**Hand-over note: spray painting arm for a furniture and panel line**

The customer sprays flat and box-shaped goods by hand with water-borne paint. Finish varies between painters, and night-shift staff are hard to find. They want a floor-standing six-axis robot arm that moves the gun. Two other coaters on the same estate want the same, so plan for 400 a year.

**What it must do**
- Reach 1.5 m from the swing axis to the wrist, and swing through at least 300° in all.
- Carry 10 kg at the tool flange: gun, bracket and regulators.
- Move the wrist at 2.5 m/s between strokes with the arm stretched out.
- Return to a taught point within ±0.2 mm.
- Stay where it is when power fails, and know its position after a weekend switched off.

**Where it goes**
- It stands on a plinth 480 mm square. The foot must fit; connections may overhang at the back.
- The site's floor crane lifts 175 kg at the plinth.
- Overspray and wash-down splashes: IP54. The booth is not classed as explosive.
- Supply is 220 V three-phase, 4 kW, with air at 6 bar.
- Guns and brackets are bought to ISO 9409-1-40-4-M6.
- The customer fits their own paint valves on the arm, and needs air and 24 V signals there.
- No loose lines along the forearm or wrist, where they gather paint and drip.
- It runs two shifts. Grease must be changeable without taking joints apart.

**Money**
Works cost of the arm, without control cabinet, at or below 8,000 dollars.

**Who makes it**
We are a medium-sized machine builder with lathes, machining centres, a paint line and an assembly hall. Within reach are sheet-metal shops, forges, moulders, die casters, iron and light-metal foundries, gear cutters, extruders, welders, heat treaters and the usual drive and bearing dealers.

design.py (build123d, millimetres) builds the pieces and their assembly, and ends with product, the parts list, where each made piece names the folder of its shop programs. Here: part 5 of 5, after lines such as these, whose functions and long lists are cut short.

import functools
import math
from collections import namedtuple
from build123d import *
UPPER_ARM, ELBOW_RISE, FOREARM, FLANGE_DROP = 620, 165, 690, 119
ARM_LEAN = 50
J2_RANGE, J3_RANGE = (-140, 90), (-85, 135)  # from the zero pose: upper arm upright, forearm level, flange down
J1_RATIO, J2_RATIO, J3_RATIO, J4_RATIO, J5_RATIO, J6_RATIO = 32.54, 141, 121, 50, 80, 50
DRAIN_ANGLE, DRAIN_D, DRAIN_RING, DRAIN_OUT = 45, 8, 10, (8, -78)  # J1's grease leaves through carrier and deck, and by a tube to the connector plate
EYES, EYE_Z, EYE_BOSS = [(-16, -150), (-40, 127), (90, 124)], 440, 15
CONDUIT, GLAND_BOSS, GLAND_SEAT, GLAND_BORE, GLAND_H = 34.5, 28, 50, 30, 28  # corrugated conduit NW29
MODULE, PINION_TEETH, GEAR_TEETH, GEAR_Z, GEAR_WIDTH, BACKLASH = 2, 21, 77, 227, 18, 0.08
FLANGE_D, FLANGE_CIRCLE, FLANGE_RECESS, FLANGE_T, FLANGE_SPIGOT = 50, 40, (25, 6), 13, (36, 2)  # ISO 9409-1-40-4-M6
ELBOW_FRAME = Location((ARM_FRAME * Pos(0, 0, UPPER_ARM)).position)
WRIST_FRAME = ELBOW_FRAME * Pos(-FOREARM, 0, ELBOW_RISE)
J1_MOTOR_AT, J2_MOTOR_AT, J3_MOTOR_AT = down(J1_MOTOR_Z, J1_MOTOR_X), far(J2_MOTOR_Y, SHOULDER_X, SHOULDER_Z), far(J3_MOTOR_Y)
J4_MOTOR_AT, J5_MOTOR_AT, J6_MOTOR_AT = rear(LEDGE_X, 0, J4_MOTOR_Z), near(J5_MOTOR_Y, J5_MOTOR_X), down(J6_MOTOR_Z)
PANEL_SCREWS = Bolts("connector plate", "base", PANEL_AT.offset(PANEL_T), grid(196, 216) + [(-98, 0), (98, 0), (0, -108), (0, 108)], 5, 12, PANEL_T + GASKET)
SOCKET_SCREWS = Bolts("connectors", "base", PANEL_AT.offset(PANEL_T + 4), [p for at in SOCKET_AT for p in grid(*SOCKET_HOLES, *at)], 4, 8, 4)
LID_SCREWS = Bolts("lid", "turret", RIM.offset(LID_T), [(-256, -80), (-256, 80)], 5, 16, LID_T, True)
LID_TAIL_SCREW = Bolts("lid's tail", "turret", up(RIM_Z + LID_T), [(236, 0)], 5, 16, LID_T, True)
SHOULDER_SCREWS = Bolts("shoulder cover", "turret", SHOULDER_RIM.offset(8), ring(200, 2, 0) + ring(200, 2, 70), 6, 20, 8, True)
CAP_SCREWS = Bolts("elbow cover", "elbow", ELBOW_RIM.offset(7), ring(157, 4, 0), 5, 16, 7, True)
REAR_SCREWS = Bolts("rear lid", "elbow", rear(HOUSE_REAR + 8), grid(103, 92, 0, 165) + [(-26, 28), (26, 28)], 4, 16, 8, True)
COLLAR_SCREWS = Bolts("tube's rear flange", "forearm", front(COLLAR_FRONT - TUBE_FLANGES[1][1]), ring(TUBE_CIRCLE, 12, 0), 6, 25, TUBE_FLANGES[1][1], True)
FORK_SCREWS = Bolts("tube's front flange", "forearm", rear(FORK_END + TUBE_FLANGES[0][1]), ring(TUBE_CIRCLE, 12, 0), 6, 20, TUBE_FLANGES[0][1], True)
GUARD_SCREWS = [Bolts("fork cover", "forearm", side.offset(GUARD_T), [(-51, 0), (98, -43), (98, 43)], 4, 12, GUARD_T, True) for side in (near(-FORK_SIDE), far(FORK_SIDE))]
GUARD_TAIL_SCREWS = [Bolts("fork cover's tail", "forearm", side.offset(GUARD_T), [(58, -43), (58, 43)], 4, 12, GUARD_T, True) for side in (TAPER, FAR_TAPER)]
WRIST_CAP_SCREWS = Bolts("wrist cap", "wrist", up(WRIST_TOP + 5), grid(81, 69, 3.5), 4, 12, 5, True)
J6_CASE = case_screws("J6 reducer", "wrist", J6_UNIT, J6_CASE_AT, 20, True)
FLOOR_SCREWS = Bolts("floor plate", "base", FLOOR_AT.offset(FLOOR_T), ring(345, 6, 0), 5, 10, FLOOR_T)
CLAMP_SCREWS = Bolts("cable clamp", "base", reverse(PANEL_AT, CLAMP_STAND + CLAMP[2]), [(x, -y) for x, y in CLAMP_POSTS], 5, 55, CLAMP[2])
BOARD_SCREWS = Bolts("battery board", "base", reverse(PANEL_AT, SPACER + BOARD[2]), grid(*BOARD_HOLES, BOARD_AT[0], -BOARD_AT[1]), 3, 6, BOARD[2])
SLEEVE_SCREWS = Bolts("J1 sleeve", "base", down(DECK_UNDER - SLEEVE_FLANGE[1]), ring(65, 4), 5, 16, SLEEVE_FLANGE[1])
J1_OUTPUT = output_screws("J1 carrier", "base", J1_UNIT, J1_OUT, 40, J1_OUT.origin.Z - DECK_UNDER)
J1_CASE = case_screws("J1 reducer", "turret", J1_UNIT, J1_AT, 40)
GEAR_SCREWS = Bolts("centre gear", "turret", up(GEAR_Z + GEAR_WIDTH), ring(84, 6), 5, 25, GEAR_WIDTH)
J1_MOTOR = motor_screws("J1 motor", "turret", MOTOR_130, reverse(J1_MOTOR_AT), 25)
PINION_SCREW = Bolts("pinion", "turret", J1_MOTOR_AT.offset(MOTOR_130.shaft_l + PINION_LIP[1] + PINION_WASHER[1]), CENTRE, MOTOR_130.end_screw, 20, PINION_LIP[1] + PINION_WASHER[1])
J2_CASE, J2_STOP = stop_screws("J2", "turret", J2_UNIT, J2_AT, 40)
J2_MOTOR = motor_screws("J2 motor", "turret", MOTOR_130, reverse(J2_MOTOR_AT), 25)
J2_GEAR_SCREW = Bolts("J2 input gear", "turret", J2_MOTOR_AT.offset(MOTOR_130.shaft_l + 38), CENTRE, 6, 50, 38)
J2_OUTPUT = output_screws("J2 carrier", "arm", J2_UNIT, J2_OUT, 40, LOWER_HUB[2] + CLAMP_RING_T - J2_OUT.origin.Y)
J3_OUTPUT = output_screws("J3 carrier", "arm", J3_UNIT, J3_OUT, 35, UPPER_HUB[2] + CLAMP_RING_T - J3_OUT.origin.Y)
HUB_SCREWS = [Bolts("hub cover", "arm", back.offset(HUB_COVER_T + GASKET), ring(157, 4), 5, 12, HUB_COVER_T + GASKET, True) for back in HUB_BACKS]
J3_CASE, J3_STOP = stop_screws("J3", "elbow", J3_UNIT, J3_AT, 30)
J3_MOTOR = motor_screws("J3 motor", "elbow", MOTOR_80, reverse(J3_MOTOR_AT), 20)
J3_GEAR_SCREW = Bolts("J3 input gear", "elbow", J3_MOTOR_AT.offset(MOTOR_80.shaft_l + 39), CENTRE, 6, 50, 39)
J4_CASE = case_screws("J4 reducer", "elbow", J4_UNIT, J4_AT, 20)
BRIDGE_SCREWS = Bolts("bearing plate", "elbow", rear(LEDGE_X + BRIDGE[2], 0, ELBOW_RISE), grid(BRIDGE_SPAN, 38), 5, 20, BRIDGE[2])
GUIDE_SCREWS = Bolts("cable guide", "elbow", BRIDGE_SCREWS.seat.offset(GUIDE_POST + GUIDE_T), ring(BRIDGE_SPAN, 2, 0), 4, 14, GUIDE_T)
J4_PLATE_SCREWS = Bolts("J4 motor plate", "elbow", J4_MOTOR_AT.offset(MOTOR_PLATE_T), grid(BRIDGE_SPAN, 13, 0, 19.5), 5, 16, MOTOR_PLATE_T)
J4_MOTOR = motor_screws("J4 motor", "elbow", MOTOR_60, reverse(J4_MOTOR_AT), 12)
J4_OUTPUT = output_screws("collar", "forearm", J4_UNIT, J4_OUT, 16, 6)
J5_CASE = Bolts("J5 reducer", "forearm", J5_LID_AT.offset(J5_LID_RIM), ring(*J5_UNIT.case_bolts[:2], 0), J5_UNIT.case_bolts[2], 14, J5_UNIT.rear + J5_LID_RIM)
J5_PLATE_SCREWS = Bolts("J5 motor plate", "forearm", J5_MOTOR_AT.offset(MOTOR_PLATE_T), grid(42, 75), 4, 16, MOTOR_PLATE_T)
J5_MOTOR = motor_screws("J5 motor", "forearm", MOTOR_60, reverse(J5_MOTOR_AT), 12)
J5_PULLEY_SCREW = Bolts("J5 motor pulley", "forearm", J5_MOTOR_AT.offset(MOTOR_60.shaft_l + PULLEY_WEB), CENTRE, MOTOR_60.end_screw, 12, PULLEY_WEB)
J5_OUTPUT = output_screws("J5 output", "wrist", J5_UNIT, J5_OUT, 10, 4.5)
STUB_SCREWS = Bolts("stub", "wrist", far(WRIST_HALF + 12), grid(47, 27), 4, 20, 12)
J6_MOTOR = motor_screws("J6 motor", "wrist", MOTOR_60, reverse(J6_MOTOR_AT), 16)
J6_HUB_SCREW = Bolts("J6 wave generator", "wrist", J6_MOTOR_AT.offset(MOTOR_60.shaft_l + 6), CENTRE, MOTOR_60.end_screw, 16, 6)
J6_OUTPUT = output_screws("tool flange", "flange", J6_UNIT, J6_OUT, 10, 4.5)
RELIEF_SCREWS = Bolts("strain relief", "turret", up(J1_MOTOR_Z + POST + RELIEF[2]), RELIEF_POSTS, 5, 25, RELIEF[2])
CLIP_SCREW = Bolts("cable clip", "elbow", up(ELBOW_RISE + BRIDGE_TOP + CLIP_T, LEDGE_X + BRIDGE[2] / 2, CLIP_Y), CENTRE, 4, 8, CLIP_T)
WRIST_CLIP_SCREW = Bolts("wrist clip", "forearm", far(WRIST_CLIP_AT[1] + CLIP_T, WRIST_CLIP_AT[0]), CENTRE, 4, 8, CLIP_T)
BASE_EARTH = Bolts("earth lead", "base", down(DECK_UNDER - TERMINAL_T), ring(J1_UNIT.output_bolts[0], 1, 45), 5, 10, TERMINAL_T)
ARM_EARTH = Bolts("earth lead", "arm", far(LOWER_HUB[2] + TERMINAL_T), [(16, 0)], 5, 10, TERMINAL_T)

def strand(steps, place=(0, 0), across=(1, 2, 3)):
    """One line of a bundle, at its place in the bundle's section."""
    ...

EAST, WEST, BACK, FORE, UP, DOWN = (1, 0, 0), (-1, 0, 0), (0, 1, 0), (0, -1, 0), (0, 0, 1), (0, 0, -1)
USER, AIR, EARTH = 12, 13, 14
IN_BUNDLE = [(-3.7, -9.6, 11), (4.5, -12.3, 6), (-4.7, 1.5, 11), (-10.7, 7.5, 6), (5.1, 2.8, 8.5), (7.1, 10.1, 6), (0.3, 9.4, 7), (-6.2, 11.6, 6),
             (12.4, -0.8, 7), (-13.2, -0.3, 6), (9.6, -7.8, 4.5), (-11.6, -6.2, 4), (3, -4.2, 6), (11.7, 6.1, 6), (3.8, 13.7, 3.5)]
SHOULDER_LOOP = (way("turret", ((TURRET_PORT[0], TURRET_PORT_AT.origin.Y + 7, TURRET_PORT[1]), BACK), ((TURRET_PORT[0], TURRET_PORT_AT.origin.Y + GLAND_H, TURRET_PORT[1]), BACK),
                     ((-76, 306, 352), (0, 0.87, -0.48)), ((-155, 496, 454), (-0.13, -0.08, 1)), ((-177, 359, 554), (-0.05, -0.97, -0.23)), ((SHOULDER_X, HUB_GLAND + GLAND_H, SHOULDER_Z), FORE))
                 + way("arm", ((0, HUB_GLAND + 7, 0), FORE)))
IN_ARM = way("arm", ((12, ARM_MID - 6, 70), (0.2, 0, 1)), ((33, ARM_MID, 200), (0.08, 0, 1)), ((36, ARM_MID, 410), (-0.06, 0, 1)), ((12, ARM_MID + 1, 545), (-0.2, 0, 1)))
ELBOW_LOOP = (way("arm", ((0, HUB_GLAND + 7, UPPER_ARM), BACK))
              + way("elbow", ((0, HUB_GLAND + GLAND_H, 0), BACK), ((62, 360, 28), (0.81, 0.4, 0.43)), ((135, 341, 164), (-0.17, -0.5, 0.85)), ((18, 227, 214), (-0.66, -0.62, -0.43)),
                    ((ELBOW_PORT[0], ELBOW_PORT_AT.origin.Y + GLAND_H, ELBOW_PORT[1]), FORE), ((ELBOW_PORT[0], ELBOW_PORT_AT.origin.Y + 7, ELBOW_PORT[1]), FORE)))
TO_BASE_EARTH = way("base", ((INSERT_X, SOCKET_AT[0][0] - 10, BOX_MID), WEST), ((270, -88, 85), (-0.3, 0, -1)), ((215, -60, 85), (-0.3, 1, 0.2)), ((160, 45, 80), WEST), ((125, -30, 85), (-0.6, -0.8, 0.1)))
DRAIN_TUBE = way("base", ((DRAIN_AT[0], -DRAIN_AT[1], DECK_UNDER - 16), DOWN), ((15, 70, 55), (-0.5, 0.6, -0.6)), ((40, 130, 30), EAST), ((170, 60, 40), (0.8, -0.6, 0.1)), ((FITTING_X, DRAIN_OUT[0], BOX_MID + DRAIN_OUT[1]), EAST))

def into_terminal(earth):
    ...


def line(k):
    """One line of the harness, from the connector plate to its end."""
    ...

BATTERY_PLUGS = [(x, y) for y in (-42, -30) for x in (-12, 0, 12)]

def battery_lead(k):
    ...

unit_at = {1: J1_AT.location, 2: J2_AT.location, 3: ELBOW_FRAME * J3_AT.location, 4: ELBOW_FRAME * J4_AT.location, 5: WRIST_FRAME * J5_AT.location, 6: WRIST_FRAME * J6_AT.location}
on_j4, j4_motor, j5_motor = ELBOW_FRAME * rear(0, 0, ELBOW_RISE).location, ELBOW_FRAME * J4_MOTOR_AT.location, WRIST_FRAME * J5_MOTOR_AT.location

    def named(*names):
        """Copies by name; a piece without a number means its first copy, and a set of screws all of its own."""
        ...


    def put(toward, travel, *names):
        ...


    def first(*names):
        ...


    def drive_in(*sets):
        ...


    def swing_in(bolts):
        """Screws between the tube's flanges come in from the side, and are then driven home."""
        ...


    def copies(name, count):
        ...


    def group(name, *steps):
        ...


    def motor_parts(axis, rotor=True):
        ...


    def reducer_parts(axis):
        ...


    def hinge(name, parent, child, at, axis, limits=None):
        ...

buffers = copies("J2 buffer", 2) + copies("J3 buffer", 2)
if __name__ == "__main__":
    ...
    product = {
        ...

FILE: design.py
        # The J4 sleeve and the shaft guard are set in retaining compound; a buffer is glued at its root only, so that it is free to shorten.
        "joins": [named(a, b) + [how] for a, b, how in (
            ("6813 inner ring-1", "Centre gear", "press"), ("6813 inner ring-2", "Stub", "press"), ("6806 inner ring", "J4 shaft", "press"),
            ("6803 inner ring", "J5 reducer input", "press"), ("6800 inner ring", "J5 reducer input", "press"), ("Circlip", "J4 shaft", "snap"),
            ("J1 lip seal", "Turret", "press"), ("J2 lip seal", "Turret", "press"), ("J3 lip seal", "Elbow housing", "press"), ("J6 lip seal", "Wrist body", "press"), ("J1 V-ring", "Base", "press"),
            ("J4 sleeve", "Collar", "glue"), ("Shaft guard", "Bearing plate", "glue"), *((copy, "Upper arm", "glue") for copy in buffers), *((copy, "J1 sleeve", "press") for copy in copies("Sleeve bush", 2)),
            *((seal, holder, "press") for seal, holder in zip(copies("Shoulder cable seal", 2) + copies("Elbow cable seal", 2), copies("Conduit gland", 4))),
            ("Forearm cable grip", "Forearm tube", "press"), ("Wrist cable grip", "Stub", "press"),
            ("Pin-1", "Elbow housing", "press"), ("Pin-2", "Elbow housing", "press"), ("Pin-3", "J6 reducer output", "press"), ("Pin-4", "J6 reducer output", "press"),
            ("Dowel-1", "J1 reducer carrier", "press"), ("Dowel-2", "J2 reducer carrier", "press"), ("Dowel-3", "J3 reducer carrier", "press"), ("Dowel-4", "Collar", "press"), ("Dowel-5", "Fork", "press"))],
        "joints": [
            hinge("J1", "base", "turret", unit_at[1], UP, [-165, 165]),
            hinge("J2", "turret", "arm", unit_at[2], BACK, [end - ARM_LEAN for end in J2_RANGE]),
            hinge("J3", "arm", "elbow", unit_at[3], BACK, [end + ARM_LEAN for end in J3_RANGE]),
            hinge("J4", "elbow", "forearm", unit_at[4], EAST, [-180, 180]),
            hinge("J5", "forearm", "wrist", unit_at[5], BACK, [90 - 129, 90 + 129]),
            hinge("J6", "wrist", "flange", unit_at[6], UP, [-360, 360]),
            hinge("J1 gear", "turret", "J1 gear", unit_at[1], UP), hinge("J1 rotor", "turret", "J1 rotor", J1_MOTOR_AT.location, UP),
            hinge("J2 rotor", "turret", "J2 rotor", J2_MOTOR_AT.location, BACK), hinge("J3 rotor", "elbow", "J3 rotor", ELBOW_FRAME * J3_MOTOR_AT.location, BACK),
            hinge("J4 shaft", "elbow", "J4 shaft", unit_at[4], EAST), hinge("J4 rotor", "elbow", "J4 rotor", j4_motor, EAST),
            hinge("J5 shaft", "forearm", "J5 shaft", unit_at[5], BACK), hinge("J5 rotor", "forearm", "J5 rotor", j5_motor, BACK),
            hinge("J6 rotor", "wrist", "J6 rotor", WRIST_FRAME * J6_MOTOR_AT.location, UP)],
        "couples": [
            *({"follows": follower, "drive": f"J{axis}", "ratio": ratio, "between": reducer_parts(axis)[:0:-1], "unit": True} for axis, follower, ratio in (
                (1, "J1 gear", -J1_RATIO), (2, "J2 rotor", J2_RATIO), (3, "J3 rotor", -J3_RATIO), (4, "J4 shaft", -J4_RATIO), (5, "J5 shaft", -J5_RATIO), (6, "J6 rotor", -J6_RATIO))),
            {"follows": "J1 rotor", "drive": "J1 gear", "ratio": -GEAR_TEETH / PINION_TEETH, "between": named("Pinion", "Centre gear")},
            {"follows": "J4 rotor", "drive": "J4 shaft", "between": named("J4 motor pulley", "J4 shaft pulley"), "belt": "J4 belt-1"},
            {"follows": "J5 rotor", "drive": "J5 shaft", "between": named("J5 motor pulley", "J5 shaft pulley"), "belt": "J5 belt-1"}],
        # Rated: the lesser of the reducer's rating and the motor's torque through the gearing, at 80 % (cycloidal) or 70 % (strain wave). Peak: the drive's current limit.
        "drives": [{"joint": f"J{axis}", "by": motor_parts(axis)[::3], "rated": rated, "peak": peak, "speed": speed, "brake": True} for axis, rated, peak, speed in (
            (1, 455, 1200, 200), (2, 541, 1030, 122), (3, 167, 412, 268), (4, 33, 98, 260), (5, 24, 51, 250), (6, 16, 34, 443))],
        "tools": [{"on": "Tool flange-1", "at": list((WRIST_FRAME * Pos(0, 0, -FLANGE_DROP)).position), "payload_kg": 10}],
        # Rails, all but the 3.6 V from the cabinet, which holds their breaker and fuses; its two-channel stop relay cuts the six drives and drops the brakes:
        #   220 V three-phase from drives 1 to 6, power connector: J1 and J2 8 A (24 A peak) and J3 4.7 A (14 A) on the nine 40 A pins, J4 to J6 1.5 A (4.5 A) on nine 10 A pins
        #   24 V 4 A from the brake relays, power connector (twelve 10 A pins): the pair in each motor's power cable
        #   5 V 1.2 A from the drives, signal connector (30 pins, with data and shield): two pairs of each encoder cable
        #   24 V 10 mA from the drives' temperature inputs, signal connector (12 pins): the third pair, to the motor's thermal protector, which trips its drive
        #   3.6 V from the battery board, fused at 100 mA: the fourth pair, which leaves its cable behind the signal connector and ends in a plug on the board
        #   24 V 2 A user signals, signal connector (8 pins; 22 of its 72 stay free), and air at 6 bar: to the socket and the fitting on the elbow lid
        #   earth, power connector: a core in each power cable, and a lead to a screw of its own in the base and in the upper arm; the other links are earthed through their motors
        "cables": [*(line(k) for k in range(len(IN_BUNDLE))), *(battery_lead(k) for k in range(len(BATTERY_PLUGS))),
                   {"d": IN_BUNDLE[EARTH][2], "finish": "yellow plastic", "through": strand(TO_BASE_EARTH + into_terminal(BASE_EARTH))}, {"d": DRAIN_D, "finish": "white plastic", "through": strand(DRAIN_TUBE)},
                   *({"d": CONDUIT, "finish": "black plastic", "through": strand(steps)} for steps in (SHOULDER_LOOP, IN_ARM, ELBOW_LOOP))],
        "order": [
            group("J1 drive", first(*reducer_parts(1)), put(UP, 40, "J1 case O-ring"), put(DOWN, 10, "J1 carrier O-ring", "Drain O-ring"), put(DOWN, 12, "Dowel-1"), put(UP, 10, "Centre gear"), drive_in(GEAR_SCREWS),
                  put(UP, 15, "6813 inner ring-1", "6813 outer ring-1")),
            group("drum", first("Base"), put(UP, 30, "J1 V-ring")),
            group("pedestal", first("Turret"), put(DOWN, 80, "@J1 drive"), drive_in(J1_CASE), put(DOWN, 180, "@drum"), drive_in(J1_OUTPUT), put(DOWN, 10, "J1 sleeve O-ring"), put(DOWN, 300, "J1 sleeve"), drive_in(SLEEVE_SCREWS),
                  put(DOWN, 150, "Sleeve bush-1"), put(DOWN, 140, "Drain fitting"), put(DOWN, 10, "Earth terminal-1"), drive_in(BASE_EARTH), put(DOWN, 20, "Floor plate"), drive_in(FLOOR_SCREWS)),
            first("@pedestal"), put(UP, 300, "J1 lip seal"), put(UP, 300, "Sleeve bush-2"), put(UP, 300, "Grease plug-1", "Grease plug-2"), put(UP, 300, "Post-1", "Post-2"), put(UP, 280, "Strain relief"), *drive_in(RELIEF_SCREWS),
            group("J1 motor", first(*motor_parts(1)), put(DOWN, 60, "J1 motor O-ring"), put(DOWN, 55, "Pinion"), put(DOWN, 5, "Pinion washer"), drive_in(PINION_SCREW)),
            put(UP, 330, "@J1 motor"), *drive_in(J1_MOTOR), put(FORE, 130, "J2 lip seal"), put(FORE, 130, "Grease plug-3"),
            group("J2 drive", first(*reducer_parts(2)[:2]), put(FORE, 50, "J2 case O-ring"), put(BACK, 10, "Carrier O-ring-1"), put(BACK, 12, "Dowel-2")),
            group("J2 motor", first(*motor_parts(2)), put(BACK, 55, "J2 reducer input"), drive_in(J2_GEAR_SCREW)),
            put(BACK, 110, "@J2 drive"), *drive_in(J2_CASE), put(BACK, 45, "J2 stop"), *drive_in(J2_STOP), put(FORE, 220, "@J2 motor"), *drive_in(J2_MOTOR),
            group("arm", first("Upper arm"), put(FORE, 20, *buffers)),
            put(BACK, 130, "@arm"), put(BACK, 110, "J2 clamp ring"), *drive_in(J2_OUTPUT), put(BACK, 110, "Grease plug-4"), put(BACK, 110, "Earth terminal-2"), *drive_in(ARM_EARTH),
            group("J3 drive", first(*reducer_parts(3)[:2]), put(FORE, 45, "J3 case O-ring"), put(BACK, 10, "Carrier O-ring-2"), put(BACK, 12, "Dowel-3")),
            group("J3 motor", first(*motor_parts(3)), put(BACK, 35, "J3 reducer input"), drive_in(J3_GEAR_SCREW)),
            group("J4 motor", first(*motor_parts(4)), put(EAST, 35, "J4 motor plate"), drive_in(J4_MOTOR), put(EAST, 25, "J4 motor pulley"), put(UP, 20, "Set screw M4-1")),
            group("J4 input", first("J4 shaft"), put(EAST, 25, "6806 inner ring", "6806 outer ring")),
            group("J4 bridge", first("Bearing plate"), put(WEST, 40, "@J4 input"), put(EAST, 25, "J4 shaft pulley"), put(BACK, 20, "Set screw M4-2"), put(WEST, 195, "Shaft guard"),
                  put(UP, 10, "Cable clip"), drive_in(CLIP_SCREW)),
            group("collar", first("Collar"), put(EAST, 25, "J4 sleeve"), put(WEST, 12, "Dowel-4")),
            group("elbow", first("Elbow housing"), put(FORE, 170, "J3 lip seal"), put(FORE, 170, "Grease plug-5"), put(BACK, 90, "@J3 drive"), drive_in(J3_CASE), put(BACK, 45, "J3 stop"), drive_in(J3_STOP),
                  put(FORE, 235, "@J3 motor"), drive_in(J3_MOTOR), put(WEST, 50, *reducer_parts(4)), drive_in(J4_CASE), put(EAST, 55, "Pin-1", "Pin-2"),
                  put(EAST, 150, "@J4 motor"), drive_in(J4_PLATE_SCREWS), put(EAST, 240, "@J4 bridge"), drive_in(BRIDGE_SCREWS), put(WEST, 25, "Circlip"), {"put": ["J4 belt-1"], "in_place": "wound"},
                  put(EAST, 45, *copies("Guide post", 2)), put(WEST, 240, "@collar"), drive_in(J4_OUTPUT), put(EAST, 25, "Cable guide"), drive_in(GUIDE_SCREWS)),
            put(FORE, 20, "@elbow"), put(BACK, 80, "J3 clamp ring"), *drive_in(J3_OUTPUT), put(BACK, 80, "Grease plug-6"),
            group("J5 input", first("J5 reducer input"), put(BACK, 8, "6800 inner ring", "6800 outer ring"), put(FORE, 20, "6803 inner ring", "6803 outer ring")),
            group("J5 drive", first(*reducer_parts(5)[:2]), put(FORE, 20, "@J5 input"), put(FORE, 20, "J5 case O-ring"), put(FORE, 20, "J5 bearing plate"), put(FORE, 15, "J5 shaft pulley"), put(UP, 12, "Set screw M3-1")),
            group("J5 motor", first(*motor_parts(5)), put(FORE, 35, "J5 motor plate"), drive_in(J5_MOTOR), put(FORE, 25, "J5 motor pulley"), drive_in(J5_PULLEY_SCREW)),
            group("stub", first("Stub"), put(FORE, 25, "6813 inner ring-2", "6813 outer ring-2")),
            group("J6 drive", first(*reducer_parts(6)[:2]), put(UP, 10, "J6 case O-ring"), put(DOWN, 18, "Pin-3", "Pin-4")),
            group("wrist", first("Fork"), put(EAST, 12, "Dowel-5"), put(BACK, 20, "Wrist clip"), drive_in(WRIST_CLIP_SCREW), put(WEST, 130, "Wrist body"), put(FORE, 30, "@J5 drive"), drive_in(J5_CASE, J5_OUTPUT),
                  put(BACK, 30, "@stub"), drive_in(STUB_SCREWS), put(DOWN, 40, "J6 lip seal"), put(UP, 145, *motor_parts(6)), drive_in(J6_MOTOR), put(DOWN, 40, "J6 reducer input"), drive_in(J6_HUB_SCREW),
                  put(DOWN, 35, "@J6 drive"), drive_in(J6_CASE), put(DOWN, 15, "Tool flange"), drive_in(J6_OUTPUT),
                  put(FORE, 125, "@J5 motor"), drive_in(J5_PLATE_SCREWS), {"put": ["J5 belt-1"], "in_place": "wound"}),
            put(WEST, 15, "Forearm tube"), *swing_in(COLLAR_SCREWS), put(WEST, 55, "Forearm cable grip"), put(WEST, 15, "@wrist"), *swing_in(FORK_SCREWS),
            put(BACK, 20, "Wrist cable grip"), put(UP, 10, "Wrist gasket"), put(UP, 10, "Wrist cap"), *drive_in(WRIST_CAP_SCREWS), put(FORE, 45, "Fork cover-1"), put(BACK, 45, "Fork cover-2"), *drive_in(*GUARD_SCREWS, *GUARD_TAIL_SCREWS),
            group("rear lid", first("Elbow lid"), put(EAST, 12, "Air elbow", "User socket"), put(WEST, 25, "Fitting nut-3", "Fitting nut-4")),
            put(EAST, 10, "Lid gasket"), put(EAST, 10, "@rear lid"), *drive_in(REAR_SCREWS),
            put(FORE, 20, "Elbow gasket"), put(FORE, 20, "Elbow cover"), *drive_in(CAP_SCREWS),
            *(group(f"hub {k}", first(f"Hub cover-{k}"), put(BACK, 12, f"Conduit gland-{k + 1}"), put(FORE, 8, f"Gland nut-{k}")) for k in (1, 2)),
            put(BACK, 10, "Hub gasket-1", "Hub gasket-2"), put(BACK, 15, "@hub 1"), put(BACK, 15, "@hub 2"), *drive_in(*HUB_SCREWS), put(BACK, 12, "Conduit gland-1", "Conduit gland-4"),
            put(BACK, 40, *copies("Shoulder cable seal", 2), *copies("Elbow cable seal", 2)),
            put(FORE, 90, "Shoulder gasket"), put(FORE, 90, "Shoulder cover"), *drive_in(SHOULDER_SCREWS),
            put(UP, 40, "Turret lid"), *drive_in(LID_SCREWS, LID_TAIL_SCREW), put(UP, 15, *copies("Lifting eye", len(EYES))),
            group("panel", first("Connector plate"), *(put(EAST, 20, name, *copies(f"{name} lever", 2)) for name in ("Connector", "Signal connector")), drive_in(SOCKET_SCREWS), put(EAST, 12, "Air fitting-1", "Drain outlet"),
                  put(WEST, 8, "Fitting nut-1", "Fitting nut-2"), put(WEST, 6, *copies("Spacer", 4), *copies("Clamp post", 2)), put(WEST, 10, "Battery board"), drive_in(BOARD_SCREWS),
                  put(WEST, 10, "Cable clamp"), drive_in(CLAMP_SCREWS)),
            put(EAST, 10, "Panel gasket"), put(EAST, 105, "@panel"), *drive_in(PANEL_SCREWS)],
        "show": [
            {"move": {"J1": -35, "J2": -55, "J3": 65, "J4": -35, "J5": 75, "J6": 35}, "seconds": 1.3},
            {"move": {"J1": 35, "J4": 35, "J6": -35}, "seconds": 1.0},
            {"move": {"J2": -70, "J3": 55, "J4": 55, "J5": 125, "J6": -55}, "seconds": 0.6},
            {"move": {"J1": -35, "J4": -55, "J6": 55}, "seconds": 1.0},
            {"move": {"J2": -95, "J3": 55, "J4": -45, "J5": 140, "J6": 45}, "seconds": 0.6},
            {"move": {"J1": 35, "J4": 45, "J6": -45}, "seconds": 1.0},
            {"move": {"J1": 0, "J2": 0, "J3": 0, "J4": 0, "J5": -39, "J6": 0}, "seconds": 1.3},
            {"move": {"J5": 0}, "seconds": 0.4}],
        "carries": [{"on": ["Tool flange-1"], "newtons": 98}],
        "stands": False,
        "mounted": ["Base-1"],
        "spec": {"grams": 155000, "volts": 220, "watts": 4000, "ip": 54, "mates": [["Tool flange-1", f"PCD {FLANGE_CIRCLE}"]]}}
